We supply consumables and hand instruments to hospital and research laboratories. Our customers fill 96-well plates one well at a time, and we want to offer them a manual eight-channel pipette that fills a column of eight at once.

1. Range 10 to 100 µl in 1 µl steps. The set volume can be read in use without a battery and does not drift.
2. Eight disposable tips at 9 mm pitch. Our tips have a 5.2 mm mouth that narrows by 0.07 mm per mm for 10 mm, and a collar 6.4 to 6.5 mm across and 9 mm long. Only the tip may touch the sample.
3. Volume error within 1 % at 100 µl and 3 % at 10 µl, weighed to ISO 8655. Service staff can correct it without changing the reading.
4. The thumb needs at most 15 N for the measured stroke and 40 N to expel the last drop, and travels at most 20 mm in all. The user must feel where measuring ends.
5. The same thumb throws off all eight tips with at most 40 N.
6. At most 200 g without tips. It hangs on a gloved finger up to 18 mm thick.
7. The row of tips turns to any angle to the grip and stays there.
8. The sample end comes off whole and stands steam at 121 °C for 20 minutes. It can be opened for cleaning. The rest is wiped with 70 % ethanol.
9. Blue marks this range. It must show on the controls and from above.
10. 20,000 a year, at a factory cost of at most 45 euros.
11. The maker moulds plastics, makes small metal parts and assembles by hand. He has no two-colour moulding and no gluing or welding stations.

# The design

**What the thumb and the plate demand**

Three actions load the instrument: the plunger, up to 40 N; the tip ejector, up to 40 N; and pressing on eight tips. The plate fixes the row at 7 × 9 = 63 mm between outer centres. Steam reaches only the sample end, so I split the pipette at the neck into a head that must stand 121 °C and a dry handle.

**Eight pistons rather than one**

One large piston could feed all eight tips through a shared chamber, but then a leaking tip would spoil the other seven volumes. Each channel gets its own piston, and one bar drives them all. Air between piston and sample keeps the liquid in the tip.

A 2.5 mm piston needs 100 / 4.91 = 20.4 mm of stroke, which breaks the 20 mm limit before the last drop is out. At 3.2 mm the area is 8.04 mm², and the standard 1.25 mm pitch of an M8 thread gives 10.05 µl a turn. Ten clicks a turn are then the 1 µl steps, and 100 µl takes 12.5 mm.

The diameter sets the accuracy: 0.01 mm on 3.2 mm changes the volume by 0.6 %. The pistons are therefore ground stainless 316. Turning the shank from bar as wide as the 5.4 mm head would cut away 65 % of it, so at 160,000 a year they are cold headed from wire first.

**Setting the volume without moving the stop**

The dial could move either end of the stroke. I move the rest position, so the stop that ends measuring stays put. A brass spindle screws through an acetal nut that slides in the handle but cannot turn. Shoulders stop the dial half a turn beyond 10 and 100 µl. The thread climbs at only about 3°, so a push does not turn it, and a ball plunger holds each step.

A printed scale would have 0.125 mm per microlitre, too fine to read. Instead, three digit rings are stacked on the spindle's axis. The units ring turns with the spindle. Once a turn, two teeth move an eight-tooth pinion a quarter turn, which moves the next twenty-tooth ring one digit.

**A stop the thumb can feel**

The plunger knob lands on a sleeve held up by a preloaded spring. That spring is compressed from 23 to 12.5 mm at 1.25 N/mm, so the force steps up by 13 N. Pushing on moves the sleeve 3 mm to a solid shoulder and expels the last drop.

The sleeve rests against a calibration nut with a 1 mm pitch. Half a turn shifts the stop by 0.5 mm, or 4 µl, and leaves the digits alone. An O-ring in the nut's groove holds the setting.

**Tips that seal and still come off**

A cone that followed the tip's own taper would press along the whole 7 mm of engagement, and the thumb could not be sure of stripping eight. I step the cone to 4.9 mm at 4 mm from its end and raise it to 5.24 mm at the seat. It then presses by 0.04 mm, and only over the last 0.9 mm. The nose, with 0.016 mm of play, steadies the tip.

I estimate 19 N of radial grip a tip and a friction of 0.25. Pressing on takes 8 × 19 × (0.25 + 0.057) = 47 N. Stripping takes 8 × 19 × (0.25 − 0.057) = 29 N, plus about 8 N from two return springs.

The ejector bar has 5.9 mm holes, smaller than the tip collars. It moves 9 mm: 5.8 mm free, then 3.2 mm pushing the tips. A round collar on its stem takes the button's push at any angle of the head.

**A head that turns, unscrews and opens**

The shells turn on a neck adapter. A 14 × 2 mm O-ring, squeezed to 1.6 mm, supplies the friction. A 1.8 mm pin through the lower shell locks the swivel, and seven turns release the head.

Eight screws hold the shells, so they open for cleaning. Their ribs also clamp the cones and seals. In aluminium, the two faces alone (about 67 × 86 × 1.8 mm each) would add some 33 g and take the pipette to 210 g. PPSU would stand the steam but costs several times as much as PP-GF30. The shells are PP-GF30, and PPSU is kept for the adapter and the ejector collar. The cones are PVDF, the piston bar PPS-GF40, the seals EPDM.

**Tools and what they ask of the shapes**

The plastic pieces are injection moulded. The handle's long bore has 0.5° of draft and meets a second core at the stop shoulder. Cones are moulded along their axis, so no parting line crosses the sealing taper. The shells are straight pulls with thin ribs and cored bosses. The piston bar is moulded over its stainless rod. Spindle, rod and rod bushes are turned, the lip seals are moulded in rubber, and the four springs are coiled from stainless wire.

Without two-colour moulding, the blue pieces are separate: cap, ejector button and an insert on top of the hook. Cap and insert snap on; the side cover snaps over the button's slide.

Bought parts are the O-rings, screws, rod clip, axle and ball plunger.

**Building it by hand**

1. Run the nut onto the spindle and slide both into the handle from below. Add the digit rings, retainer, ball plunger, pinions and lens; stake the axle's forks with a hot tip.
2. From above, add the blow-out spring, sleeve, calibration nut, knob and cap. Then fit the insert, button and cover.
3. Lay cones, seals, pistons and bar in the ejector frame, slip the neck adapter over its stem, and screw the shells round them.
4. Add the ejector spring and collar, then the return spring with its bushes and clip, from outside. Screw the head into the handle, leak test and calibrate.

**Check against the brief**

1. *Range and steps:* met. The dial runs from about 5 to 105 µl in 1.005 µl clicks, on a mechanical counter whose digits are still to be marked on the rings. Reading it with a hand round the grip, and drift, are to be tested. If fingers hide the window, 39 mm below the hook's finger space, the handle and spindle must be lengthened between the two, as the ejector leaves the counter no room to move towards the neck.
2. *Tips:* pitch met at 9 mm; only the tip dips into the sample. Sealing is to be tested.
3. *Accuracy:* to be tested. The swept volume is 100.5 µl, 0.5 % high before calibration. The nut shifts every volume alike: 0.5 µl less at 100 µl leaves 10 µl 4.5 % low, over its 3 %, so it must be set by weighing both.
4. *Thumb:* travel met, 15.5 mm at 100 µl. Forces are to be tested. The return spring gives 7.8 N at the first stop, and with an estimated 1.3 N of seal drag the thumb needs 9 N, then 27 N at the end. Seal drag is the weak spot: a cruder estimate gives 7 N, and the spring has only 5.3 N at rest, so the pistons might not return. A 7 N spring would take the thumb past 16 N, so if the measured drag nears 5 N, the seals' lips must press less.
5. *Ejection:* to be tested, with little margin. The estimate is 38 N, but a friction of 0.3 would give about 45 N and miss the limit. Stiffer tip collars would also raise it. So the ejector bar needs a 1 mm step at every other hole, to strip four tips at a time; it isn't in the model yet.
6. *Mass and hanging:* met, 177 g and a 20.8 mm finger space.
7. *Swivel:* any angle met; holding is to be tested.
8. *Steam, cleaning, ethanol:* the head comes off whole and opens, though the user needs a pin and a screwdriver. Resistance to steam and ethanol is to be tested.
9. *Blue:* met on cap, button and hook.
10. *Cost:* not costed; piece prices, moulds and assembly time must be added up against 45 euros before release. Headed pistons, PP-GF30 shells and snap fits serve it. The volume of 20,000 a year suits the moulds.
11. *Maker's limits:* open until the maker says whether he can mould the rubber lip seals too; if not, they must be bought in. Snaps, screws and one hot-staked axle replace glue and welds.

design.py (build123d, millimetres) builds the pieces and their assembly, and ends with product, the parts list, where each made piece names the folder of its shop programs. Its other words: bodies: what moves as one, the first standing still; joins: how the copies of a body hold; joints: a tree, each at 0 in the pose drawn; stops: copies that meet at the end of a range; couples: gears, screws, belts and cables; followers: pushed along until they touch; springs: their two ends; order: each copy with the way it comes from, and how far; show: about six seconds of the product at work; stands: false if it is held, hung or bolted down; prop: only held or worked on; pushed: stays until it is moved on; yearly: how many are made in a year; spec: the ratings, loads, sizes and flows of such a product. Part 1 of 2:

FILE: design.py
import math
from functools import cache

from build123d import *

# Stations (_X) run along the pipette from the ends of the cones. Round pieces are drawn along their own z.

DRAFT = 0.6
SLOPE = math.tan(math.radians(DRAFT))

# Metering: 10 ul a turn on each piston
THREAD_D, LEAD, TURNS, OVERRUN = 8, 1.25, 9, 0.5  # the dial's stops lie half a turn past 10 and 100 ul
PISTON_D, STROKE, BLOW_OUT = 3.2, 10 * LEAD, 3
TRAVEL, EJECT = STROKE + BLOW_OUT, 9

# Channels
CHANNELS, PITCH = 8, 9  # pitch 9 of a 96-well plate
CHANNEL_Y = [PITCH * (k - (CHANNELS - 1) / 2) for k in range(CHANNELS)]
TIP_D, TIP_TAPER, TIP_L, TIP_SEAT = 4.75, 0.07, 10, 7  # tip cone 200
TIP_BORE, TIP_COLLAR_D, TIP_COLLAR_H, TIP_OVERALL = 5.2, 6.5, 9, 51  # tip 200: seated, it has 0.04 of press
TIP_OFF = 20  # a tip's way on and off
NOSE_L = 4
NOSE_LEAD, STEP_D = 0.8, 4.9
CONE_D, CONE_L, GLAND_D, GLAND_X = 5.75, 34, 7.6, 27.2
SEAL_X, SEAL_BORE, HEEL_H, SEAL_ROOM = 30.6, 6, 2, 1.6  # the seal's heel, squeezed 20 %, also clamps the cone between the ribs
LIP_D, LIP_L, LIP_T, HEEL_R = 2.8, 2.2, 0.7, 2.45  # the lip is free behind, and its edge presses the piston with about 0.5 N
RING_TOP_X = CONE_L + 1.2
PISTON_X, PISTON_L, PISTON_HEAD_D, PISTON_HEAD_H = 26, 29, 5.4, 1.3
PISTON_HEAD_X = PISTON_X + PISTON_L
CUSHION_BORE, CUSHION_CORD, CUSHION_ROOM = 3, 1, 0.8  # O-ring 3 x 1 under each piston's head, takes up its end play
BAR_X, BAR_TOP_X, BAR_Y, BAR_Z, RAIL_Z = 53, 61, 35.1, 4.3, 2.9
BAR_STOP_X = BAR_TOP_X + 1.5  # reached only with the head off
ROD_X, ROD_D, ROD_PLAY, ROD_KEY = 57, 3, 0.03, 1.6
CLIP_X, CLIP_D, CLIP_T = 151, 1.9, 0.5  # DIN 6799
BUSH_D, BUSH_L, BUSH_CONE, BUSH_SUNK = 4.8, 4, 0.6, 0.4

# Head
HEAD_X, SHOULDER_X, HEAD_Z, WALL = 15, 82.3, 7.5, 1.8
HEAD_SIDE = [(HEAD_X, -41.7), (38, -43.7), (63, -44.8), (80.8, -40.1)]
HEAD_CORNERS = [(HEAD_SIDE[0], 4.5), (HEAD_SIDE[2], 12), (HEAD_SIDE[3], 7)]
HEAD_CROWN = [(35, HEAD_Z), (45.5, 5.2)]
NECK_R, NECK_X, NECK_LINE_X = 11.5, 106.3, 100
SPINE = [(19, 7.2), (48, 9.8), (SHOULDER_X, NECK_R)]
FLUTE_X, FLUTE_Y, FLUTE_W, FLUTE_DEEP = (53, 58), 10.5, 2, 0.5
HEAD_SCREWS = [(x, side * y) for x, y in ((36, 40.1), (66, 40.1), (84.5, 7.9), (97, 7.9)) for side in (1, -1)]
SCREW_SEAT, PILOT_D, RIB, GUIDE_Y = 2.4, 1.75, 1.4, 18
WEB_X, WEB_T, FLANGE_X, FLANGE_T, FLANGE_R = 100.4, 2.3, 102, 1.6, 10.1  # swivel
JOURNAL_R, JOURNAL_L, ABUTMENT_R = 8.8, 1.8, 10.4
COUPLING_D, COUPLING_PITCH, COUPLING_L, ADAPTER_TOP_X = 19.4, 1, 7, 114  # the thread's crests clear the handle's bore
PIN_X, PIN_D = 103.7, 1.8  # a pin put in here from below locks the swivel, to screw the head off or on
FRICTION_BORE, FRICTION_CORD = 14, 2  # O-ring, squeezed 20 %
BUSH_X = WEB_X - BUSH_SUNK

# Ejector
EJECTOR_X = 12.8
COMB_L, COMB_LAND = HEAD_X + 1.5 + EJECT - EJECTOR_X, 4.2  # pushed right out, the comb is still 1.5 deep in the shells' slot
COMB_Y, COMB_Z = 36.7, 3.8
LEG, FRAME_Z, STEM_R, PRONG_R, PRONG_L, PRONG_GAP = 1.2, 3.3, 4.5, 3.8, 10, 5.5
KEEL, KEEL_T, TROUGH_X = [(0, 14), (5.4, 12), (5.4, 6), (7.8, 3)], 4, 85  # depth, half width
YOKE_X, YOKE_TOP_X = BAR_STOP_X + EJECT, SHOULDER_X - WALL - 0.1
COLLAR_X, COLLAR_T = ADAPTER_TOP_X + EJECT + 0.5, 2
FOOT_X, FOOT_T, FOOT_W = COLLAR_X + 2 * COLLAR_T, 3, 5
SLIDE_Z = 5.2
SLIDE_FLOOR, POST_X, SLIDE_SEAT_X, BUTTON_SPRING_Y = -14.45, 170, 196, -12.5
PAD = [(-10.7, 217.2, 5.8, 19.6), (-18, 217, 5.4, 16.4), (-24, 216.8, 4.6, 13), (-27, 216.7, 3.6, 9.6), (-28.3, 216.7, 1.6, 5.4)]  # y, x, thick, wide

# Handle
HANDLE_X, HANDLE_TOP_X, COVER_TOP_X = 106.5, 225, 203
HALF, BACK = (11.1, 12.2), (11.4, 12.6)  # half thickness and depth behind the axis, at foot and top
FACE_Y, CREASE_Y, ROUND_Y, FACET = -10.6, -4.8, 2.5, 1.4
COVER_Y, COVER_Z, COVER_WALL = -16.8, 6, 1.4
LUG_X, LUG_L = (124, 152, 197), 6  # away from the cover's closed end, where its lips can spread
HOOK_AT, HOOK_R, TOP_TILT = (209, 21.5), 14.5, 5
FINGER_AT, FINGER_R, FINGER_ARC = (208, 22.8), 10.4, 165
HOOK_PLAN = [(4, 11.7), (37, 3.9)]
INSERT_ARC, INSERT_PLAN = [(223.6, 10.3), (225.2, 21.5), (220.4, 31.8)], [(10.3, 8), (31, 3.8)]
POCKET_PLAN, CATCH_X, CATCH_Y = [(11.5, 6.5), (27.5, 3.4)], 219.4, 24
WINDOW_X, WINDOW_L, WINDOW_W, LENS_Z = 148, 22, 6.2, 9.9
INDEX_X, INDEX_L, INDEX_H = 151.4, 4, 0.7
LENS_LEG = 1.4
BORE_R, STOP_X, STOP_T, KEY_R, KEY_W = 9.2, 190, 2, 6.7, 2.6

# Plunger
CAP_X, CAP_H, CAP_R, CAP_FACETS, KNOB_R = 238.5, 7.5, 9.1, 10, 6.8
KNOB_STEP_X, KNOB_FLANGE_R, KNOB_TOP_X, CAP_KEY_R, CAP_KEY_W = 218.5, 7.7, 244.5, 6.1, 1.2
NUT_H, NUT_NECK, SPINDLE_X, SHANK_D, FLAT, SPIGOT_L = 9.5, 6.5, 154, 6, 2.2, 9
NUT_X, KNOB_X = STOP_X - NUT_H, STOP_X + NUT_NECK + (TURNS + OVERRUN) * LEAD
STOP_COLLAR_X = NUT_X - OVERRUN * LEAD
STOP_COLLAR_D, STOP_COLLAR_T, RELIEF_D, RELIEF_L = 10, 1.5, 6.3, 2
KEY_FLATS, KNOB_FLOOR = (24, 8), 1.7
KNOB_SCREW_D, KNOB_SCREW_PITCH, SCREW_DEEP, DRILL_DEEP = 2.5, 0.45, 7.5, 9.6
CAL_X, CAL_H, CAL_D, CAL_PITCH, CAL_SPIGOT = 214.5, 6, 19, 1, 4.2  # the thread's crests clear the lock ring
LOCK_BORE, LOCK_CORD, LOCK_ROOM, LOCK_FLANK = 15, 1, 1.4, 1  # O-ring 15 x 1, squeezed 20 % in its groove, keeps the calibration
SLEEVE_X, SLEEVE_FLOOR_X = STOP_X + STOP_T + BLOW_OUT, KNOB_STEP_X - STROKE - 1.5

# Counter
DRUM_R, DIGIT_PITCH, DIGITS, UNITS_X, UNITS_TOP_X = 8, 6, 10, 154.1, 161
MODULE, RING_TEETH, PINION_TEETH, PINION_R, BACKLASH = 0.75, 20, 8, 3.7, 0.2
AXLE_Y = 0.1 - MODULE * (RING_TEETH + PINION_TEETH) / 2  # closer by the play that the click takes up
RING_H, GEAR_H, HUB_R, AXLE_D, AXLE_L, PINION_X = DIGIT_PITCH - 0.1, 1.5, 4.7, 1.5, 16, 151.5
PINION_FOOT, SHORT_TOOTH, LONG_TOOTH, NOTCH_H = 1.45, 2.1, 4.2, 3.6  # each tooth's end stands 0.5 clear of the drums
RETAINER_X, RETAINER_KEY_X, HUB_X = 131, 141.2, 132.7
CLICK_X, CLICK_R, CLICK_D, CLICK_PITCH, CLICK_L = 135.3, 4.85, 4, 0.7, 9
CLICK_ROOT, CLICK_FLANK = 4.05, 18

# Springs: wire, outside, active coils, free length, fitted length
RETURN_SPRING = (0.5, 4.5, 42, 69, CLIP_X - BUSH_X - 2 * BUSH_L)
BLOW_OUT_SPRING = (1.1, 15.4, 3.5, 23, SLEEVE_FLOOR_X - STOP_X - STOP_T)
EJECTOR_SPRING = (0.7, 11.4, 7, 38, COLLAR_X + COLLAR_T - WEB_X)
BUTTON_SPRING = (0.4, 3.5, 26, 33, SLIDE_SEAT_X - POST_X)

AXIS_Z = HALF[1]


def outline(points, plane=Plane.XY):
    clockwise = sum((b[0] - a[0]) * (b[1] + a[1]) for a, b in zip(points, [*points[1:], points[0]])) > 0
    with BuildSketch(plane) as sketch:
        Polygon(*(points[::-1] if clockwise else points), align=None)
    return sketch.sketch


def mirrored(points):
    """A half outline and its mirror image across the first axis."""
    return [*points, *((u, -v) for u, v in reversed(points))]


def turned(points, mode=Mode.ADD):
    """Revolves (radius, z) about z."""
    return revolve(outline(points, Plane.XZ), Axis.Z, mode=mode)


def bored(points, mode=Mode.SUBTRACT):
    """Revolves (x, radius) about x."""
    return revolve(outline([(points[0][0], 0), *points, (points[-1][0], 0)]), Axis.X, mode=mode)


def drafted(plane, points, deep, taper=DRAFT, both=False, mode=Mode.ADD):
    """Extrudes an outline from a plane, with draft; both: to each side of a parting."""
    with BuildPart() as prism:
        extrude(outline(points), deep, taper=taper)
        if both:
            mirror(about=Plane.XY)
    return add(plane.location * prism.part, mode=mode)


def block(plane, u0, u1, high, deep, v=0, **words):
    """A rectangular pad or pocket from u0 to u1."""
    drafted(plane, [(u0, v - high / 2), (u1, v - high / 2), (u1, v + high / 2), (u0, v + high / 2)], deep, **words)


def pad(plane, u, v, wide, high, deep, **words):
    """The same, about its middle."""
    block(plane, u - wide / 2, u + wide / 2, high, deep, v, **words)


def down(z):
    return Plane((0, 0, z), x_dir=(1, 0, 0), z_dir=(0, 0, -1))


def endwise(x):
    return Plane((x, 0, 0), x_dir=(0, 1, 0), z_dir=(-1, 0, 0))


def outward(y):
    return Plane((0, y, 0), x_dir=(1, 0, 0), z_dir=(0, -1, 0))


def inward(y):
    return Plane((0, y, 0), x_dir=(1, 0, 0), z_dir=(0, 1, 0))


CUT, KEEP = Mode.SUBTRACT, Mode.INTERSECT
UP = (Align.CENTER, Align.CENTER, Align.MIN)


# ---------------------------------------------------------------- channels

def make_tip_cone():
    with BuildPart() as cone:
        nose, gland, seat = TIP_D / 2, GLAND_D / 2, SEAL_BORE / 2
        turned([(1.15, 0), (nose - 0.2, 0), (nose, NOSE_LEAD), (nose + 0.04, NOSE_L - 0.3), (STEP_D / 2, NOSE_L),
                *((nose + TIP_TAPER * x / 2, x) for x in (TIP_SEAT, TIP_L)),
                (CONE_D / 2, GLAND_X), (gland, GLAND_X), (gland - 0.08, CONE_L), (seat + 0.05, CONE_L), (seat, SEAL_X),
                (HEEL_R + 0.08, SEAL_X), (HEEL_R + 0.05, SEAL_X - LIP_L - 0.4), (1.87, SEAL_X - LIP_L - 0.8), (1.7, 9.3), (1.05, 8.3)])
    return cone.part


def make_piston_seal():  # a lip seal, as moulded
    lip, rim = LIP_D / 2, SEAL_BORE / 2 - 0.05
    with BuildPart() as seal:
        turned([(lip, -LIP_L), (PISTON_D / 2 + LIP_T, -LIP_L), (HEEL_R, 0), (rim, 0), (rim, HEEL_H), (HEEL_R, HEEL_H), (HEEL_R - LIP_T, 0),
                (PISTON_D / 2, 0.3 - LIP_L), (lip, 0.1 - LIP_L)])
    return seal.part


def make_seal_ring():  # its bevel leads it under the shells' ribs
    with BuildPart() as ring:
        bore, spigot, rim, top = PISTON_D / 2 + 0.1, SEAL_BORE / 2 - 0.03, GLAND_D / 2 - 0.1, RING_TOP_X - SEAL_X - SEAL_ROOM
        turned([(bore, 0), (spigot, 0), (spigot, top - 1), (rim, top - 1), (rim, top - 0.45), (spigot, top), (bore, top)])
    return ring.part


def piston_profile(stock=0):
    r, head, top = PISTON_D / 2 + stock, PISTON_HEAD_D / 2, PISTON_L + PISTON_HEAD_H
    return [(0, 0), (1.3, 0), (r, 0.7 * (r - 1.3) / 0.3), (r, PISTON_L), (head, PISTON_L), (head, top - 0.2), (head - 0.2, top), (0, top)]


def make_piston():
    with BuildPart() as piston:
        turned(piston_profile())
    return piston.part


def piston_pockets():
    """T-slots that take the piston heads sideways, with a ramp for the cushions."""
    lip, back = PISTON_HEAD_X - CUSHION_ROOM - ROD_X, PISTON_HEAD_X + PISTON_HEAD_H - ROD_X
    slot, head = PISTON_D / 2 + 0.17, PISTON_HEAD_D / 2 + 0.18
    tee = mirrored([(lip - 3, slot), (lip - 0.05, slot), (lip - 0.05, head), (back + 0.07, head)])
    with BuildPart() as pockets:
        for y in CHANNEL_Y:
            drafted(Plane((0, y, -5)), tee, 7.8)
            extrude(outline([(lip - 0.6, -5), (lip + 0.1, -5), (lip + 0.1, -2.6)], Plane.XZ.offset(-y)), head - 0.1, both=True)
    return pockets.part


def make_piston_bar():  # moulded over the rod, whose end is its origin
    foot, top = BAR_X - ROD_X, BAR_TOP_X - ROD_X
    with BuildPart() as bar:
        block(Plane.XY, foot, top, 2 * BAR_Y, BAR_Z, both=True)
        add(piston_pockets(), mode=CUT)
        for plane in (down(BAR_Z), Plane.XY.offset(-BAR_Z)):
            for side in (1, -1):
                block(plane, top - 3.6, top - 1.3, 30, BAR_Z - 0.8, v=side * (BAR_Y - 16.4), taper=1, mode=CUT)
        block(Plane.XY.offset(-BAR_Z), foot - 1, top + 1, RIB + 0.12, BAR_Z - RAIL_Z + 0.3, mode=CUT)  # runs on the lower shell's rail
        add(Plane.YZ * make_piston_rod(), mode=CUT)
    return bar.part


def make_piston_rod():
    r, length = (ROD_D - ROD_PLAY) / 2, SPINDLE_X - ROD_X
    with BuildPart() as rod:
        turned([(0, 0), (r - 0.3, 0), (r, 0.3), (r, length - 0.9), (r - 0.9, length), (0, length)])
        for z in (ROD_KEY, CLIP_X + CLIP_T - ROD_X):  # grooves for the bar and the clip
            turned([(CLIP_D / 2, z - CLIP_T - 0.1), (ROD_D, z - CLIP_T - 0.1), (ROD_D, z), (CLIP_D / 2, z)], CUT)
    return rod.part


def make_rod_bush():  # one at each end of the return spring; the lower one centres itself in the web and guides the rod
    with BuildPart() as bush:
        turned([(ROD_D / 2, 0), (BUSH_D / 2 - BUSH_CONE, 0), (BUSH_D / 2, BUSH_CONE), (BUSH_D / 2, BUSH_L), (ROD_D / 2, BUSH_L)])
    return bush.part


def comb_holes():
    """They run on the cones, and are 0.5 under the smallest collar of tip 200."""
    with BuildPart() as holes, Locations(*[Plane.YZ.offset(EJECTOR_X - 0.5).location * Pos(y, 0) for y in CHANNEL_Y]):
        Cone(2.94, 2.89, COMB_LAND + 0.5, align=UP)
    return holes.part


def comb_troughs():  # behind the holes the comb clears the cones, and is open below
    with BuildPart() as troughs:
        with BuildSketch(Plane.YZ.offset(EJECTOR_X + COMB_LAND)), Locations(*[(y, 0) for y in CHANNEL_Y]):
            Circle(3)
            Polygon((3, 0), (-3, 0), (-3.1, -5), (3.1, -5), align=None)
        extrude(amount=COMB_L - COMB_LAND + 0.5)
    return troughs.part


def make_ejector_bar():
    seat, barb, trough, window = COLLAR_X + COLLAR_T, FOOT_X + 0.05, ROD_D / 2 + 0.35, WEB_X - WEB_T - 0.6
    pocket = [(YOKE_X + 1.6, 5), (YOKE_X + 1.6, COMB_Y - 2), (YOKE_TOP_X - 5.5, COMB_Y - 2), (YOKE_TOP_X - 2.8, 29.5), (YOKE_TOP_X - 2, 5)]
    with BuildPart() as keel:  # ties the yoke's arms under the trough
        block(down(0), YOKE_X, YOKE_X + KEEL_T, COMB_Y, KEEL[-1][0])
        extrude(outline([(y, -deep) for deep, y in mirrored(KEEL)], Plane.YZ), YOKE_TOP_X, mode=KEEP)
    with BuildPart() as bar:
        drafted(Plane.XY, mirrored([(EJECTOR_X + 1, COMB_Y), (YOKE_TOP_X - 4.5, COMB_Y), (YOKE_TOP_X - 1.13, 30), (YOKE_TOP_X - 0.15, 4)]), FRAME_Z, both=True)
        for plane in (down(FRAME_Z), Plane.XY.offset(-FRAME_Z)):
            block(plane, EJECTOR_X, YOKE_X, 2 * (COMB_Y - LEG), FRAME_Z, mode=CUT)
            for side in (1, -1):
                drafted(plane, [(x, side * y) for x, y in pocket], FRAME_Z - 0.8, taper=1, mode=CUT)
        add(keel.part)
        block(Plane.XY, EJECTOR_X, EJECTOR_X + COMB_L, 2 * COMB_Y, COMB_Z, both=True)
        add([comb_holes(), comb_troughs()], mode=CUT)
        # The stem is a trough round the piston rod, lets the shells' web through, and ends in two barbed prongs
        bored([(YOKE_X + 0.1, STEM_R), (seat, STEM_R), (seat, PRONG_R), (barb, PRONG_R), (barb, PRONG_R + 0.55), (barb + 0.5, PRONG_R + 0.55), (barb + 2, PRONG_R - 0.2)], Mode.ADD)
        bored([(YOKE_X - 1, trough), (TROUGH_X + 1, trough), (TROUGH_X + 1, PRONG_GAP / 2 - 0.1), (barb + 3, PRONG_GAP / 2 - 0.1)])
        block(down(STEM_R + 0.5), YOKE_X - 1, TROUGH_X + 1, 2 * trough + 0.2, STEM_R + 0.5, mode=CUT)
        block(down(STEM_R + 0.5), TROUGH_X, barb + 3, PRONG_GAP, STEM_R + 0.5, mode=CUT)
        for start, end in ((window, WEB_X + EJECT + 0.5), (seat - PRONG_L, barb + 3)):
            block(Plane.XY.offset(-STEM_R - 0.5), start, end, PRONG_GAP, STEM_R + 0.5, mode=CUT)
        for plane in (down(STEM_R + 0.5), Plane.XY.offset(-STEM_R - 0.5)):
            block(plane, seat, barb + 3, 2 * STEM_R + 1, STEM_R - 1.8, mode=CUT)
    return bar.part


def make_ejector_collar():
    with BuildPart() as collar:
        turned([(7, 0), (8.8, 0), (8.75, 2 * COLLAR_T), (PRONG_R + 0.1, 2 * COLLAR_T), (PRONG_R + 0.1, COLLAR_T), (6.9, COLLAR_T)])
    return collar.part


def make_neck_adapter():  # screwed into the handle up to its abutment; the shells turn on its journal
    seat, top, spigot, thread = HANDLE_X - FLANGE_X, ADAPTER_TOP_X - FLANGE_X, FRICTION_BORE / 2, COUPLING_D / 2
    foot, journal = WEB_X + 0.3 - FLANGE_X, FLANGE_T + JOURNAL_L
    with BuildPart() as adapter:
        turned([(5.9, foot), (spigot, foot), (spigot, 0), (FLANGE_R, 0), (FLANGE_R, FLANGE_T), (JOURNAL_R, FLANGE_T), (JOURNAL_R, journal),
                (ABUTMENT_R, journal), (ABUTMENT_R, seat), (thread, seat), (thread, seat + COUPLING_L), (thread - 0.6, top),
                (7.25, top), (7.15, seat + 1), (6, journal)])
        with Locations(Plane.XZ.location * Pos(0, PIN_X - FLANGE_X, spigot + 0.2)):
            Cylinder(PIN_D / 2, 4, align=UP, mode=CUT)
    return adapter.part


# ---------------------------------------------------------------- head shells

@cache
def head_form(inset=0):
    """Half of the head above its parting, set in by inset."""
    (flat_y, top), (edge_y, edge_z) = HEAD_CROWN
    with BuildPart() as form:
        with BuildSketch():
            with BuildLine():
                Line((HEAD_X, 0), HEAD_SIDE[0])
                ThreePointArc(*HEAD_SIDE[:3])
                Polyline(*HEAD_SIDE[2:], (SHOULDER_X, 0))
                mirror(about=Plane.XZ)
            make_face()
            for (x, y), radius in HEAD_CORNERS:
                fillet(vertices().filter_by(lambda v: math.dist((v.X, -abs(v.Y)), (x, y)) < 0.1), radius)
            if inset:
                offset(amount=-inset)
        extrude(amount=top + 1, taper=2)
        with BuildSketch(Plane.YZ):
            with BuildLine():
                Line((0, top - inset), (flat_y, top - inset))
                TangentArc((flat_y, top - inset), (edge_y, edge_z - inset), tangent=(1, 0))
                Polyline((edge_y, edge_z - inset), (edge_y, 0), (0, 0))
                mirror(about=Plane.YZ)
            make_face()
        extrude(amount=NECK_X, mode=KEEP)
        if not inset:
            fillet(edges().filter_by(lambda e: e.center().Z > 4.5 and e.bounding_box().size.Z < 3 and not (abs(abs(e.center().Y) - flat_y) < 0.01 and e.length > 50)), 0.8)
        spine = [(x, r - inset) for x, r in SPINE]
        with BuildSketch():
            with BuildLine():
                ThreePointArc(*spine)
                Polyline(spine[-1], (NECK_X + 1, NECK_R - inset), (NECK_X + 1, 0), (spine[0][0], 0), spine[0])
            make_face()
        revolve(axis=Axis.X, revolution_arc=180)
        block(Plane.XY, 0, NECK_X - 2 * inset, 100, NECK_R + 1, mode=KEEP)
    return form.part


def head_openings():
    """The slot for the ejector bar and the bore for the neck adapter."""
    with BuildPart() as openings:
        block(Plane.XY.offset(-1), HEAD_X - 4, HEAD_X + WALL + 1, 2 * COMB_Y + 0.6, COMB_Z + 1.2, taper=1)
        lip = FLANGE_X + FLANGE_T + JOURNAL_L - 0.1
        bored([(FLANGE_X, JOURNAL_R + 0.1), (lip, JOURNAL_R + 0.1), (lip, ABUTMENT_R + 0.15), (NECK_X + 4, ABUTMENT_R + 0.15)], Mode.ADD)
    return openings.part


def shell(boss_r, rail=False):
    """What both halves share; ribs and bosses are left standing in the room inside."""
    root, rib_y = down(NECK_R), 2 * (COMB_Y - LEG - 0.2)
    lean, rod = (NECK_R - GLAND_D / 2) * SLOPE, BUSH_D / 2 - BUSH_CONE
    with BuildPart() as ways:  # for the ejector's stem, through the web
        bored([(WEB_X - 3, STEM_R + 0.2), (WEB_X + 1, STEM_R + 0.2)], Mode.ADD)
        block(down(STEM_R + 1), WEB_X - 4, WEB_X + 2, PRONG_GAP - 0.4, 2 * STEM_R + 2, mode=CUT)
    with BuildPart() as room:
        add(head_form(WALL))
        block(root, GLAND_X - RIB - 2 * lean, GLAND_X + lean, rib_y, NECK_R, mode=CUT)
        block(root, CONE_L - RIB - 0.4, CONE_L - 0.2, rib_y - 1.4, NECK_R, mode=CUT)
        block(root, RING_TOP_X - lean, RING_TOP_X + RIB + lean, rib_y, NECK_R, mode=CUT)
        block(root, WEB_X - WEB_T, WEB_X + 0.04, 2 * NECK_R, NECK_R, mode=CUT)
        for side in (1, -1):
            block(root, RING_TOP_X + 1, SHOULDER_X, RIB, NECK_R - BAR_Z - 0.15, v=side * GUIDE_Y, mode=CUT)
            block(root, BAR_STOP_X - lean, SHOULDER_X, RIB, NECK_R - FRAME_Z - 0.15, v=side * GUIDE_Y, mode=CUT)
        if rail:
            block(root, RING_TOP_X + 1, BAR_STOP_X - 0.5, RIB + 2 * lean, NECK_R - RAIL_Z, mode=CUT)
        with Locations(*HEAD_SCREWS):
            Cone(boss_r, boss_r + NECK_R * SLOPE, NECK_R, align=UP, mode=CUT)
        # Each cone has a seat on its shank and one on its gland; the piston passes the third rib
        for x, r in ((GLAND_X - RIB, CONE_D / 2 + 0.03), (CONE_L - RIB - 0.3, GLAND_D / 2 - 0.04), (RING_TOP_X, PISTON_D / 2 + 0.35)):
            with Locations(*[Plane.YZ.location * Pos(y, 0, x - 0.4) for y in CHANNEL_Y]):
                Cylinder(r, RIB + 0.8, align=UP)
        for side in (1, -1):
            ramp = Plane.XZ.offset(side * (FRICTION_BORE + FRICTION_CORD) / 2)  # leads the web over the friction ring
            extrude(outline([(WEB_X - 0.6, 0), (WEB_X + 0.1, 0), (WEB_X + 0.1, 1.5)], ramp), 1.75, both=True)
        add(ways.part)
        bored([(WEB_X - 3, rod), (BUSH_X, rod), (BUSH_X + BUSH_CONE, BUSH_D / 2)], Mode.ADD)
        bored([(FLANGE_X - 0.3, FLANGE_R + 0.15), (FLANGE_X + FLANGE_T, FLANGE_R + 0.15)], Mode.ADD)  # the friction ring holds the flange up
    with BuildPart() as half:
        add(head_form())
        add([room.part, head_openings()], mode=CUT)
        revolve(outline([(NECK_LINE_X, NECK_R - 0.25), (NECK_LINE_X + 0.5, NECK_R + 0.25), (NECK_LINE_X - 0.5, NECK_R + 0.25)]), Axis.X, mode=CUT)
        with BuildSketch(down(HEAD_Z)), Locations(*[(x, side * (FLUTE_Y + 18)) for x in FLUTE_X for side in (1, -1)]):
            SlotOverall(36, FLUTE_W, rotation=90)
        extrude(amount=FLUTE_DEEP, taper=15, mode=CUT)
    return half.part


def make_upper_shell():
    with BuildPart() as upper:
        add(shell(2.3))
        with Locations(*[(x, y, -0.8) for x, y in HEAD_SCREWS]):  # spigots locate the halves
            Cylinder(1.9, 0.8, align=UP)
            Cylinder(PILOT_D / 2, 6.5, align=UP, mode=CUT)
    return upper.part


def make_lower_shell():
    with BuildPart() as lower:
        add(shell(3.1, rail=True))
        with Locations((PIN_X, 0)):
            Cylinder(PIN_D / 2, NECK_R + 1, align=UP, mode=CUT)
        with Locations(*HEAD_SCREWS):
            Cylinder(2, 0.9, align=UP, mode=CUT)
            Cylinder(1.2, SCREW_SEAT, align=UP, mode=CUT)
            with Locations((0, 0, SCREW_SEAT)):
                Cone(2.2, 2.2 + NECK_R * SLOPE, NECK_R, align=UP, mode=CUT)
    return lower.part


# ---------------------------------------------------------------- handle

def tapered(sizes, x):
    return sizes[0] + (sizes[1] - sizes[0]) * (x - HANDLE_X) / (HANDLE_TOP_X - HANDLE_X)


def seam_z(x):
    return tapered(HALF, x) - FACET


def bore_r(x):
    return BORE_R - (x - HANDLE_X) * math.tan(math.radians(0.5))


def handle_section(x, inset=0):
    half, back = tapered(HALF, x) - inset, tapered(BACK, x) - inset
    with BuildSketch(Plane.YZ.offset(x)) as section:
        with BuildLine():
            Polyline((ROUND_Y, half), *mirrored([(CREASE_Y, half), (FACE_Y, half - FACET)]), (ROUND_Y, -half))
            EllipticalCenterArc((ROUND_Y, 0), back - ROUND_Y, half, start_angle=-90, arc_size=180)
        make_face()
    return section.sketch


def under_top():
    """All that lies under the handle's top, which slopes and then curls over into the hook."""
    with BuildPart() as under:
        with BuildSketch():
            with BuildLine():
                curl = CenterArc(HOOK_AT, HOOK_R, -TOP_TILT, 90 + TOP_TILT)
                slope = PolarLine(curl @ 0, 55, -90 - TOP_TILT)
                Polyline(slope @ 1, (0, (slope @ 1).Y), (0, (curl @ 1).Y), curl @ 1)
            make_face()
        extrude(amount=30, both=True)
    return under.part


def hook_sweep(inset=0):
    """The handle's round back, swept about the finger."""
    x, y = FINGER_AT
    half, deep, centre = tapered(HALF, x), tapered(BACK, x) - ROUND_Y, y - FINGER_R - inset
    with BuildPart() as sweep:
        with BuildSketch(Plane.YZ.offset(x)):
            with BuildLine():
                back = EllipticalCenterArc((centre - deep, 0), deep, half, start_angle=-90, arc_size=180)
                Polyline(back @ 1, (-8, half), (-8, -half), back @ 0)
            make_face()
        revolve(axis=Axis((x, y, 0), (0, 0, 1)), revolution_arc=FINGER_ARC)
    return sweep.part


def hook_pocket():  # cores the hook under its insert
    with BuildPart() as pocket:
        add(hook_sweep(WALL))
        drafted(endwise(HANDLE_TOP_X), mirrored(POCKET_PLAN), 11, mode=KEEP)
    return pocket.part


def window_outline(inset=0):
    """The window about its middle, with the index on its near edge."""
    x, y, index = WINDOW_L / 2 - inset, WINDOW_W / 2 - inset, INDEX_X - WINDOW_X
    return [(x, -y), (x, y), (-x, y), (-x, -y), (index - INDEX_L / 2, -y), (index, INDEX_H - y), (index + INDEX_L / 2, -y)]


def make_handle_body(staked=True):
    """As moulded, the axle's two forks are open and taller; a hot tip closes them over it."""
    face, top, socket = outward(FACE_Y + 0.5), endwise(HANDLE_TOP_X), HANDLE_X + COUPLING_L + COUPLING_PITCH
    with BuildPart() as hook:
        add(hook_sweep())
        add(under_top(), mode=KEEP)
        extrude(outline(mirrored(HOOK_PLAN), top), 20, mode=KEEP)
        tip = faces().filter_by(lambda f: f.center().Y > 30).sort_by(Axis.X)[0]
        fillet(tip.edges().sort_by(SortBy.LENGTH)[:2], 2.5)
    with BuildPart() as keys:  # guides of the volume nut, and the counter retainer's key and stop
        pad(endwise(UNITS_TOP_X + 1), DRUM_R + 1.25, 0, 2, 1.8, UNITS_TOP_X + 1 - RETAINER_KEY_X)
        for side in (1, -1):
            pad(endwise(STOP_X), side * (KEY_R + 1.5), 0, 3, KEY_W - 0.1, STOP_X - UNITS_TOP_X - 0.1)
    with BuildPart() as body:
        loft([handle_section(HANDLE_X, 0.4), handle_section(HANDLE_X + 0.8), handle_section(HANDLE_TOP_X)], ruled=True)
        add(under_top(), mode=KEEP)
        add(hook.part)
        add(hook_pocket(), mode=CUT)
        pad(top, CATCH_Y - 0.9, 0, 1.9, 3.5, 8, mode=CUT)
        pad(top.offset(HANDLE_TOP_X - CATCH_X), CATCH_Y - 0.5, 0, 2.6, 3.4, 3, taper=0, mode=CUT)
        bored([(HANDLE_X, COUPLING_D / 2), (socket, COUPLING_D / 2), (socket + 0.6, bore_r(socket + 0.6)),
               (STOP_X, bore_r(STOP_X)), (STOP_X, 5.8), (STOP_X + 0.7, 5.32), (STOP_X + STOP_T, 5.3), (STOP_X + STOP_T, 8.25),
               (CAL_X - 1.7, 8.45), (CAL_X - CAL_PITCH, 8.8), (CAL_X - CAL_PITCH, CAL_D / 2), (HANDLE_TOP_X, CAL_D / 2)])
        add(keys.part)
        drafted(Plane((WINDOW_X, 0, LENS_Z)), window_outline(-0.02), HALF[1] - LENS_Z, taper=0, mode=CUT)
        pad(down(LENS_Z), WINDOW_X, 0, WINDOW_L, WINDOW_W - 1.4, 3, taper=0, mode=CUT)
        # Under the cover: lugs, cored pockets, spring post, axle forks and the openings
        for side in (1, -1):
            for x in LUG_X:
                s = seam_z(x)
                lug = [(0.5, SLIDE_Z + 0.2), (-2.1, SLIDE_Z + 0.25), (-2.1, s - 3.5), (-1.3, s - 2.75), (-0.95, s - 2.75), (-0.95, s - 3.3), (0.5, s - 3.3)]
                extrude(outline([(FACE_Y + y, side * z) for y, z in lug], Plane.YZ.offset(x)), LUG_L)
            for x, end in zip((socket + 1, *(x + LUG_L for x in LUG_X)), LUG_X):
                block(inward(FACE_Y), x + 0.5, end - 1.5, 2.6, 2.4, v=side * (seam_z(x) - 2.65), taper=2, mode=CUT)
        block(face, HANDLE_X + COVER_WALL + 0.4, socket + 1, 7, 1.3)
        block(face, POST_X - 2.5, POST_X + 0.02, 3.2, 4.1)
        for x in (PINION_X - AXLE_L / 2, PINION_X + DIGIT_PITCH):
            block(face, x, x + AXLE_L / 2 - DIGIT_PITCH, 3.4, 1.9 if staked else 2.65)
        pad(inward(FACE_Y), PINION_X, 0, 2 * DIGIT_PITCH, 2 * PINION_R + 0.7, 4, taper=0, mode=CUT)
        with Locations(Plane.YZ.location * Pos(AXLE_Y, 0, PINION_X)):
            Cylinder(AXLE_D / 2 + 0.02, AXLE_L + 0.1, mode=CUT)
        if not staked:
            pad(outward(AXLE_Y), PINION_X, 0, AXLE_L + 0.1, AXLE_D + 0.04, 3, taper=0, mode=CUT)
        block(inward(FACE_Y), FOOT_X - EJECT, FOOT_X + FOOT_T, FOOT_W + 0.4, 3, taper=0, mode=CUT)
        with Locations(face.location * Pos(CLICK_X, 0)):
            Cylinder(CLICK_D / 2 + 0.05, 4, mode=CUT)
    return body.part


def cover_section(x, inset=0, lips=False):
    grow, s = seam_z(x) - seam_z(HANDLE_X), seam_z(x) - 1.18 * inset
    ridge = (COVER_Y + inset - grow, COVER_Z + grow - 0.5 * inset)
    rim = [(FACE_Y - 0.9, s - 0.53), (FACE_Y - 0.9, seam_z(x) - 3.2), (FACE_Y, seam_z(x) - 3.2)] if lips else [(FACE_Y, s)]
    return outline(mirrored([ridge, *rim]), Plane.YZ.offset(x))


def make_side_cover():
    with BuildPart() as cover:
        loft([cover_section(HANDLE_X, 0.4), cover_section(HANDLE_X + 0.8), cover_section(COVER_TOP_X)], ruled=True)
        block(outward(FACE_Y), HANDLE_X, CAP_X, 30, 8, taper=2, mode=KEEP)
        loft([cover_section(x, COVER_WALL, lips=True) for x in (HANDLE_X + COVER_WALL + 0.1, COVER_TOP_X)], ruled=True, mode=CUT)
        for x in (LUG_X[1] - 3.1, LUG_X[1] + LUG_L + 2.1):  # tabs in the handle's pockets keep it from sliding
            for side in (1, -1):
                pad(inward(FACE_Y), x, side * (seam_z(x) - 2.5), 3, 1.1, 1.2, taper=2)
    return cover.part


def make_ejector_button():
    rim, top = FACE_Y - 0.1, PAD[0][1]
    with BuildPart() as button:
        block(outward(rim), FOOT_X, top, 2 * SLIDE_Z, 6)
        extrude(outline([(FOOT_X - 1, rim), (FOOT_X - 1, -15.3), (top, -16.05), (top, rim)]), SLIDE_Z + 1, both=True, mode=KEEP)
        for y, x, thick, wide in PAD:
            with BuildSketch(outward(y)), Locations((x, 0)):
                RectangleRounded(thick, wide, 0.42 * thick)
        loft()
        # Channel over the pinions, trough and seat for the spring, core of the pad, foot
        deep = rim - SLIDE_FLOOR
        block(outward(rim), FOOT_X + FOOT_T, POST_X + 2, 8, deep, mode=CUT)
        block(outward(rim), POST_X, SLIDE_SEAT_X + 0.02, 3.9, deep, mode=CUT)
        for side in (1, -1):
            block(outward(rim), POST_X, SLIDE_SEAT_X, 1.15, deep, v=side * 3.425, mode=CUT)
            block(outward(rim), SLIDE_SEAT_X + 1.5, top - 3, 2.3, deep, v=side * 2.15, mode=CUT)
        for wide, deep in ((15, 5), (10, 14.5)):
            pad(outward(rim), top - 0.2, 0, 2.8, wide, deep, taper=3, mode=CUT)
        block(inward(rim), FOOT_X, FOOT_X + FOOT_T, FOOT_W, 4.8)
    return button.part


def make_hook_insert():
    top = endwise(HANDLE_TOP_X + 3)
    with BuildPart() as insert:
        with BuildSketch():
            with BuildLine():
                ThreePointArc(*INSERT_ARC)
                Polyline(INSERT_ARC[2], (HOOK_AT[0], INSERT_ARC[2][1]), (HOOK_AT[0], INSERT_ARC[0][1]), INSERT_ARC[0])
            make_face()
        revolve(axis=Axis((HOOK_AT[0] - 55, 0, 0), (0, 1, 0)))
        with BuildSketch(top):
            Polygon(*mirrored(INSERT_PLAN), align=None)
            fillet(vertices(), 2.5)
        extrude(amount=12, mode=KEEP)
        add(under_top(), mode=CUT)
        # A tongue and a barbed arm hold it in the hook
        y, wide = POCKET_PLAN[0]
        pad(top.offset(5), y + 0.75, 0, 1.2, 2 * wide - 0.8, 3, taper=1)
        arm = [(CATCH_X + 4.5, -0.1), (CATCH_X - 0.05, -0.1), (CATCH_X - 0.05, 0.4), (CATCH_X - 0.3, 0.4), (CATCH_X - 1, -0.3), (CATCH_X - 1, -1.1), (CATCH_X + 4.5, -1.15)]
        extrude(outline([(x, CATCH_Y + y) for x, y in arm]), 1.5, both=True)
    return insert.part


def make_lens():
    end = WINDOW_L / 2 - 0.1
    with BuildPart() as lens:
        extrude(outline(window_outline(0.1)), 1.2)
        for side in (1, -1):  # the lens is bowed to get these barbs under the ends of the window
            leg = [(end - 1.1, 0), (end, 0), (end, -LENS_LEG), (end + 0.45, -LENS_LEG), (end, -LENS_LEG - 0.3), (end - 1.1, -LENS_LEG - 0.3)]
            extrude(outline([(side * x, z) for x, z in leg], Plane.XZ), 1.4, both=True)
    return lens.part


# ---------------------------------------------------------------- plunger

def make_spindle():
    nut, spigot, r = STOP_COLLAR_X - SPINDLE_X, KNOB_X - SPINDLE_X, SHANK_D / 2
    top, collar, tap, drill = spigot + SPIGOT_L, STOP_COLLAR_D / 2, KNOB_SCREW_D / 2, (KNOB_SCREW_D - KNOB_SCREW_PITCH) / 2
    with BuildPart() as spindle:
        turned([(0, 0), (r - 0.4, 0), (r, 0.4), (r, nut - STOP_COLLAR_T), (collar, nut - STOP_COLLAR_T), (collar, nut), (RELIEF_D / 2, nut),
                (RELIEF_D / 2, nut + RELIEF_L), (THREAD_D / 2, nut + RELIEF_L), (THREAD_D / 2, spigot - 0.8), (THREAD_D / 2 - 0.8, spigot),
                (r, spigot), (r, top - 0.3), (r - 0.3, top), (tap, top), (tap, top - SCREW_DEEP), (drill, top - SCREW_DEEP),
                (drill, top - DRILL_DEEP + 0.6 * drill), (0, top - DRILL_DEEP)])
        with Locations((FLAT + 1, 0, 0)):
            Box(2, SHANK_D, KEY_FLATS[0], align=UP, mode=CUT)
        with Locations((FLAT + 1, 0, top - KEY_FLATS[1])):
            Box(2, SHANK_D, KEY_FLATS[1], align=UP, mode=CUT)
    return spindle.part


def make_volume_nut():
    with BuildPart() as nut:
        turned([(THREAD_D / 2, 0), (7.7, 0), (7.7 + NUT_H * SLOPE, NUT_H), (5.05, NUT_H), (4.95, NUT_H + NUT_NECK), (THREAD_D / 2, NUT_H + NUT_NECK)])
        for side in (1, -1):
            pad(Plane.XY, side * (KEY_R + 1.25), 0, 3, KEY_W + 0.16, NUT_H, mode=CUT)
    return nut.part


def make_plunger_knob():
    step, head, top = (x - KNOB_X for x in (KNOB_STEP_X, CAP_X, KNOB_TOP_X))
    bore, floor = SHANK_D / 2 + 0.03, SPIGOT_L + KNOB_FLOOR
    with BuildPart() as knob:
        turned([(bore + 0.13, 0), (4.85, 0), (5, step), (KNOB_R - 0.25, step), (KNOB_R, head), (7.28, head), (7.32, head + 0.95), (KNOB_FLANGE_R, head + 0.95),
                (KNOB_FLANGE_R - 0.06, top - 0.8), (KNOB_FLANGE_R - 0.5, top), (5.1, top), (4.85, step + WALL), (3.3, step + WALL), (3.2, floor),
                (1.4, floor), (1.4, SPIGOT_L), (bore, SPIGOT_L)])
        with Locations((FLAT + 0.03 + 0.75, 0, SPIGOT_L - KEY_FLATS[1] + 0.5)):  # flat for the spindle
            Box(1.5, 5, KEY_FLATS[1], align=UP)
        with Locations((0, 0, top)), PolarLocations(CAP_KEY_R, CAP_FACETS):  # slots for the cap's keys
            Box(3.6, CAP_KEY_W + 0.2, 4, mode=CUT)
    return knob.part


def make_cap():
    ceiling, inner = KNOB_TOP_X - CAP_X, KNOB_FLANGE_R + 0.01
    with BuildPart() as nib:
        revolve(outline([(inner - 0.05, 0), (inner + 0.2, 0), (inner + 0.2, 0.95), (inner, 0.95), (inner - 0.24, 0.7), (inner - 0.24, 0.3)], Plane.XZ), Axis.Z, 25)
    with BuildPart() as cap:
        Cylinder(CAP_R + 0.1, CAP_H, align=UP)
        fillet(edges().sort_by(Axis.Z)[-1], 2)
        chamfer(edges().sort_by(Axis.Z)[0], 0.6)
        with BuildSketch():
            RegularPolygon(CAP_R, CAP_FACETS)
        extrude(amount=CAP_H, taper=DRAFT, mode=KEEP)
        # Three nibs snap under the knob's flange, and ten keys turn the knob
        turned([(0, 0), (inner + 0.01, 0), (inner - 0.06, ceiling - 0.8), (inner - 0.5, ceiling), (0, ceiling)], CUT)
        with PolarLocations(0, 3):
            add(nib.part)
        with Locations((0, 0, ceiling - 1.8)), PolarLocations(CAP_KEY_R, CAP_FACETS):
            Box(2, CAP_KEY_W, 1.9, align=UP)
    return cap.part


def make_calibration_nut():
    seat, land, groove = LOCK_BORE / 2 + 0.15, 8.25, LOCK_FLANK - CAL_SPIGOT
    with BuildPart() as nut:
        turned([(KNOB_R, -CAL_SPIGOT), (land, -CAL_SPIGOT), (land, groove), (seat, groove), (seat, groove + LOCK_ROOM), (land, groove + LOCK_ROOM),
                (land, 0), (CAL_D / 2, 0), (CAL_D / 2, CAL_H), (KNOB_R + 0.15, CAL_H)])
        with Locations((0, 0, CAL_H)), PolarLocations(KNOB_R + 0.3, 4):
            Box(1.6, 2, 3, mode=CUT)  # notches for the calibration key
    return nut.part


def make_blow_out_sleeve():
    floor, top = SLEEVE_FLOOR_X - SLEEVE_X, CAL_X - CAL_SPIGOT - SLEEVE_X
    with BuildPart() as sleeve:
        turned([(5.3, 0), (6.3, 0), (6.41, floor), (8.1, floor), (8.21, top), (7.05, top), (6.95, floor + 1.5), (5.7, floor + 1.5), (5.2, floor + 0.8)])
    return sleeve.part


# ---------------------------------------------------------------- counter

def tooth_gap(teeth, tip_r):
    """One gap of an involute wheel, centred on +x."""
    pitch_r = MODULE * teeth / 2
    base_r, root_r = pitch_r * math.cos(math.radians(20)), pitch_r - 1.15 * MODULE

    def flank(r):
        roll = math.acos(min(base_r / r, 1))
        a = (math.pi + BACKLASH / MODULE) / (2 * teeth) - 0.0149 + math.tan(roll) - roll
        return r * math.cos(a), r * math.sin(a)

    with BuildSketch() as gap:
        with BuildLine():
            Polyline((flank(root_r)[0], 0), flank(root_r), flank(base_r))
            ThreePointArc(flank(base_r), flank((base_r + tip_r) / 2), flank(tip_r + 0.03))
            Line(flank(tip_r + 0.03), (tip_r + 0.5, 0))
            mirror(about=Plane.XZ)
        make_face()
    return gap.sketch


def drum(height):
    """A digit drum with its ten ticks; at its foot, the two carry teeth and the notch between them."""
    step, gap = 360 / DIGITS, tooth_gap(RING_TEETH, DRUM_R)
    with BuildPart() as part:
        Cylinder(DRUM_R, height, align=UP)
        with PolarLocations(DRUM_R, DIGITS, start_angle=step / 2):
            Box(0.4, 0.4, height, rotation=(0, 0, 45), align=UP, mode=CUT)
        extrude(gap.rotate(Axis.Z, step / 2), NOTCH_H, mode=CUT)
        extrude([*gap.faces(), *gap.rotate(Axis.Z, step).faces()], GEAR_H, mode=CUT)
        revolve(outline([(6.5, 0), (9, 0), (9, GEAR_H), (6.5, GEAR_H)], Plane.XZ), Axis.Z, step - 360, mode=CUT)
    return part.part


def make_digit_ring():
    with BuildPart() as ring:
        add(drum(RING_H))
        # The pinion drives these twenty teeth
        with BuildSketch(Plane.XY.offset(RING_H - GEAR_H)), PolarLocations(0, RING_TEETH):
            add(tooth_gap(RING_TEETH, DRUM_R))
        extrude(amount=GEAR_H, mode=CUT)
        Cone(HUB_R + 0.25, HUB_R + 0.31, RING_H, align=UP, mode=CUT)
    return ring.part


def make_units_ring():
    top, foot, bore = UNITS_TOP_X - UNITS_X, HUB_X - UNITS_X, SHANK_D / 2 + 0.08
    with BuildPart() as ring:
        add(drum(top))
        # The hub carries the other rings and has the ten clicks; its flat slides on the spindle's
        turned([(0, foot), (HUB_R, foot), (HUB_R + 0.2, 0), (0, 0)])
        turned([(0, foot), (bore + 0.27, foot), (bore + 0.08, 0), (bore, 0), (bore, top), (0, top)], CUT)
        turned([(4.6, top), (4.7, top - 3.2), (5.9, top - 3.2), (6.6, top)], CUT)
        with Locations((FLAT + 0.06 + 0.75, 0, 0)):
            Box(1.5, 4.8, top, align=UP)
        with BuildSketch(Plane.XY.offset(foot)), PolarLocations(CLICK_ROOT, DIGITS):
            rise = 1.45 * math.tan(math.radians(CLICK_FLANK))  # the notches meet in crests
            Polygon((0, 0), (rise, -1.45), (1.5, -1.75), (1.5, 1.75), (rise, 1.45), align=None)
        extrude(amount=4.5, taper=DRAFT, mode=CUT)
    return ring.part

def make_carry_pinion():
    with BuildPart() as pinion:
        with BuildSketch(Plane.XY.offset(PINION_FOOT)):
            Circle(PINION_R)
            with PolarLocations(0, PINION_TEETH, start_angle=180 / PINION_TEETH):
                add(tooth_gap(PINION_TEETH, PINION_R), mode=CUT)
        extrude(amount=LONG_TOOTH)
        with Locations((0, 0, PINION_FOOT + SHORT_TOOTH)), PolarLocations(3.05, PINION_TEETH // 2):
            Box(2, 1.5, LONG_TOOTH, align=UP, mode=CUT)  # the four teeth left long lock on the drum
        Cylinder(1.8, RING_H, align=UP)
        Cylinder(AXLE_D / 2 + 0.08, RING_H, align=UP, mode=CUT)
    return pinion.part


def make_counter_retainer(tapped=True):
    top = UNITS_X - 2 * DIGIT_PITCH - 0.1 - RETAINER_X
    rim = bore_r(RETAINER_X + top) - 0.08
    with BuildPart() as retainer:
        for angle, wide in ((0, 2 * CLICK_D), (120, 1.6), (240, 1.6)):
            block(down(top).rotated((0, 0, angle)), 5, 10, wide, top)
        turned([(0, 0), (6.3, 0), (6.4, top - 1.6), (10, top - 1.6), (10, top), (0, top)])
        Cone(rim - top * SLOPE, rim, top, align=UP, mode=KEEP)
        floor = HUB_X - RETAINER_X - 0.1
        turned([(0, 0), (3.8, 0), (3.1, floor - 0.6), (3.1, floor), (HUB_R + 0.08, floor), (HUB_R + 0.17, top), (0, top)], CUT)
        pad(down(top), -rim, 0, 1, 1.5, RETAINER_X + top - RETAINER_KEY_X, mode=CUT)
        if tapped:
            with Locations(Plane.YZ.location * Pos(0, CLICK_X - RETAINER_X)):
                Cylinder(CLICK_D / 2, 10, align=UP, mode=CUT)
    return retainer.part


# ---------------------------------------------------------------- springs and bought parts

def make_spring(wire, outer, coils, free, fitted):
    with BuildPart() as spring:
        turned([(outer / 2 - wire, 0), (outer / 2, 0), (outer / 2, fitted), (outer / 2 - wire, fitted)])
    return spring.part


def make_o_ring(bore, cord):
    with BuildPart() as ring:
        Torus((bore + cord) / 2, cord / 2)
    return ring.part


def make_tapping_screw(length):
    with BuildPart() as screw:
        turned([(0, -length), (0.2, -length), (1.1, 1.76 - length), (1.1, 0), (2.1, 0), (2.1, 1.06), (1.4, 1.83), (0, 1.83)])
        with Locations((0, 0, 1.83)), PolarLocations(0, 2, angular_range=180):
            Box(2.2, 0.5, 1.9, mode=CUT)
    return screw.part


def make_pan_screw(d, length, head_h):
    with BuildPart() as screw:
        turned([(0, -length), (0.38 * d, -length), (d / 2, 0.12 * d - length), (d / 2, 0), (d, 0), (d, 0.45 * head_h), (0.6 * d, head_h), (0, head_h)])
        with Locations((0, 0, head_h)), PolarLocations(0, 2, angular_range=180):
            Box(d, 0.2 * d, 1.2 * head_h, mode=CUT)
    return screw.part


def make_axle():
    with BuildPart() as axle:
        Cylinder(AXLE_D / 2, AXLE_L, align=UP)
        chamfer(edges().filter_by(GeomType.CIRCLE), 0.15)
    return axle.part


def make_rod_clip():
    with BuildPart() as clip:
        Cylinder(2.25, CLIP_T, align=UP)
        Cylinder(CLIP_D / 2, CLIP_T, align=UP, mode=CUT)
        extrude(outline(mirrored([(0, 0.8), (1, 0.8), (2.5, 1.1)])), CLIP_T, mode=CUT)
    return clip.part


def make_click_body():
    r = CLICK_D / 2
    with BuildPart() as body:
        turned([(0, -CLICK_L), (r - 0.3, -CLICK_L), (r, 0.3 - CLICK_L), (r, -0.3), (r - 0.3, 0), (1.23, 0), (1.23, -0.15), (1.3, -0.15), (1.3, -5.5), (0, -5.5)])
        with Locations((0, 0, -CLICK_L)):
            Box(CLICK_D, 0.6, 1.4, mode=CUT)
    return body.part


def make_click_ball():
    with BuildPart() as ball, Locations((0, 0, -0.55)):
        Sphere(1.25)
    return ball.part


def make_tip():  # tip 200, from its collar's top face
    mouth, collar, throat = TIP_BORE / 2, TIP_COLLAR_D / 2, (TIP_BORE - TIP_TAPER * TIP_L) / 2
    with BuildPart() as tip:
        turned([(mouth, 0), (collar, 0), (collar - 0.05, -TIP_COLLAR_H), (throat + 0.5, -TIP_COLLAR_H), (0.5, -TIP_OVERALL), (0.25, -TIP_OVERALL), (throat, -TIP_L)])
    return tip.part


def at(x, y=0, z=0):
    return [x, y, AXIS_Z + z]


def along(x, y=0):
    """Lays a round piece along the pipette, its own x toward the side cover."""
    return Plane(at(x, y), x_dir=(0, -1, 0), z_dir=(1, 0, 0)).location


if __name__ == "__main__":
    on_axis, click = Location(at(0)), Location(at(CLICK_X, -CLICK_R), (-90, 0, 0))
    cone, seal, seal_ring, piston = make_tip_cone(), make_piston_seal(), make_seal_ring(), make_piston()
    cushion, bush, tip = make_o_ring(CUSHION_BORE, CUSHION_CORD), make_rod_bush(), make_tip()
    screw, ring, pinion = make_tapping_screw(6.5), make_digit_ring(), make_carry_pinion()
    assembly = Compound(children=[
        on_axis * make_handle_body(),  # Handle body-1
        on_axis * make_side_cover(),  # Side cover-1
        on_axis * make_hook_insert(),  # Hook insert-1
        Location(at(WINDOW_X, 0, LENS_Z)) * make_lens(),  # Lens-1
        on_axis * make_ejector_button(),  # Ejector button-1
        along(POST_X, BUTTON_SPRING_Y) * make_spring(*BUTTON_SPRING),  # Button spring-1
        along(CAP_X) * make_cap(),  # Cap-1
        along(KNOB_X) * make_plunger_knob(),  # Plunger knob-1
        along(KNOB_X + SPIGOT_L + KNOB_FLOOR) * make_pan_screw(KNOB_SCREW_D, 8, 2.1),  # Knob screw-1
        along(SPINDLE_X) * make_spindle(),  # Spindle-1
        along(NUT_X) * make_volume_nut(),  # Volume nut-1
        along(CAL_X) * make_calibration_nut(),  # Calibration nut-1
        along(CAL_X - CAL_SPIGOT + LOCK_FLANK + LOCK_ROOM / 2) * make_o_ring(LOCK_BORE, LOCK_CORD),  # Lock ring-1
        along(SLEEVE_X) * make_blow_out_sleeve(),  # Blow-out sleeve-1
        along(STOP_X + STOP_T) * make_spring(*BLOW_OUT_SPRING),  # Blow-out spring-1
        along(UNITS_X) * make_units_ring(),  # Units ring-1
        *[along(UNITS_X - k * DIGIT_PITCH) * ring for k in (1, 2)],  # Digit ring
        *[along(PINION_X + 0.05 - k * DIGIT_PITCH, AXLE_Y) * pinion for k in (0, 1)],  # Carry pinion
        along(PINION_X - AXLE_L / 2, AXLE_Y) * make_axle(),  # Axle-1
        along(RETAINER_X) * make_counter_retainer(),  # Counter retainer-1
        click * make_click_body(),  # Click body-1
        click * make_click_ball(),  # Click ball-1
        along(FLANGE_X) * Rot(Z=180) * make_neck_adapter(),  # Neck adapter-1
        along((WEB_X + FLANGE_X) / 2) * make_o_ring(FRICTION_BORE, FRICTION_CORD),  # Friction ring-1
        on_axis * make_upper_shell(),  # Upper shell-1
        Location(at(0), (180, 0, 0)) * make_lower_shell(),  # Lower shell-1
        *[Location(at(x, y, -SCREW_SEAT), (180, 0, 0)) * screw for x, y in HEAD_SCREWS],  # Shell screw
        on_axis * make_ejector_bar(),  # Ejector bar-1
        along(COLLAR_X) * make_ejector_collar(),  # Ejector collar-1
        along(WEB_X) * make_spring(*EJECTOR_SPRING),  # Ejector spring-1
        Location(at(ROD_X)) * make_piston_bar(),  # Piston bar-1
        along(ROD_X) * make_piston_rod(),  # Piston rod-1
        along(BUSH_X) * bush,  # Rod bush-1
        along(BUSH_X + BUSH_L) * make_spring(*RETURN_SPRING),  # Return spring-1
        along(CLIP_X) * Rot(X=180) * bush,  # Rod bush-2
        along(CLIP_X) * make_rod_clip(),  # Rod clip-1
        *[along(0, y) * cone for y in CHANNEL_Y],  # Tip cone
        *[along(SEAL_X, y) * seal for y in CHANNEL_Y],  # Piston seal
        *[along(SEAL_X + SEAL_ROOM, y) * seal_ring for y in CHANNEL_Y],  # Seal ring
        *[along(PISTON_HEAD_X - CUSHION_ROOM / 2, y) * cushion for y in CHANNEL_Y],  # Piston cushion
        *[along(PISTON_X, y) * piston for y in CHANNEL_Y],  # Piston
        *[along(TIP_SEAT, y) * tip for y in CHANNEL_Y],  # Tip
    ])


def each(name):
    return [f"{name}-{k + 1}" for k in range(CHANNELS)]


def made(name, material, finish, **words):
    return {name: {"folder": name.lower().replace(" ", "_").replace("-", "_"), "material": material, "finish": finish, **words}}


def thread(male, d, pitch, start, end):
    return {"male": male, "d": d, "pitch": pitch, "from": start, "to": end}
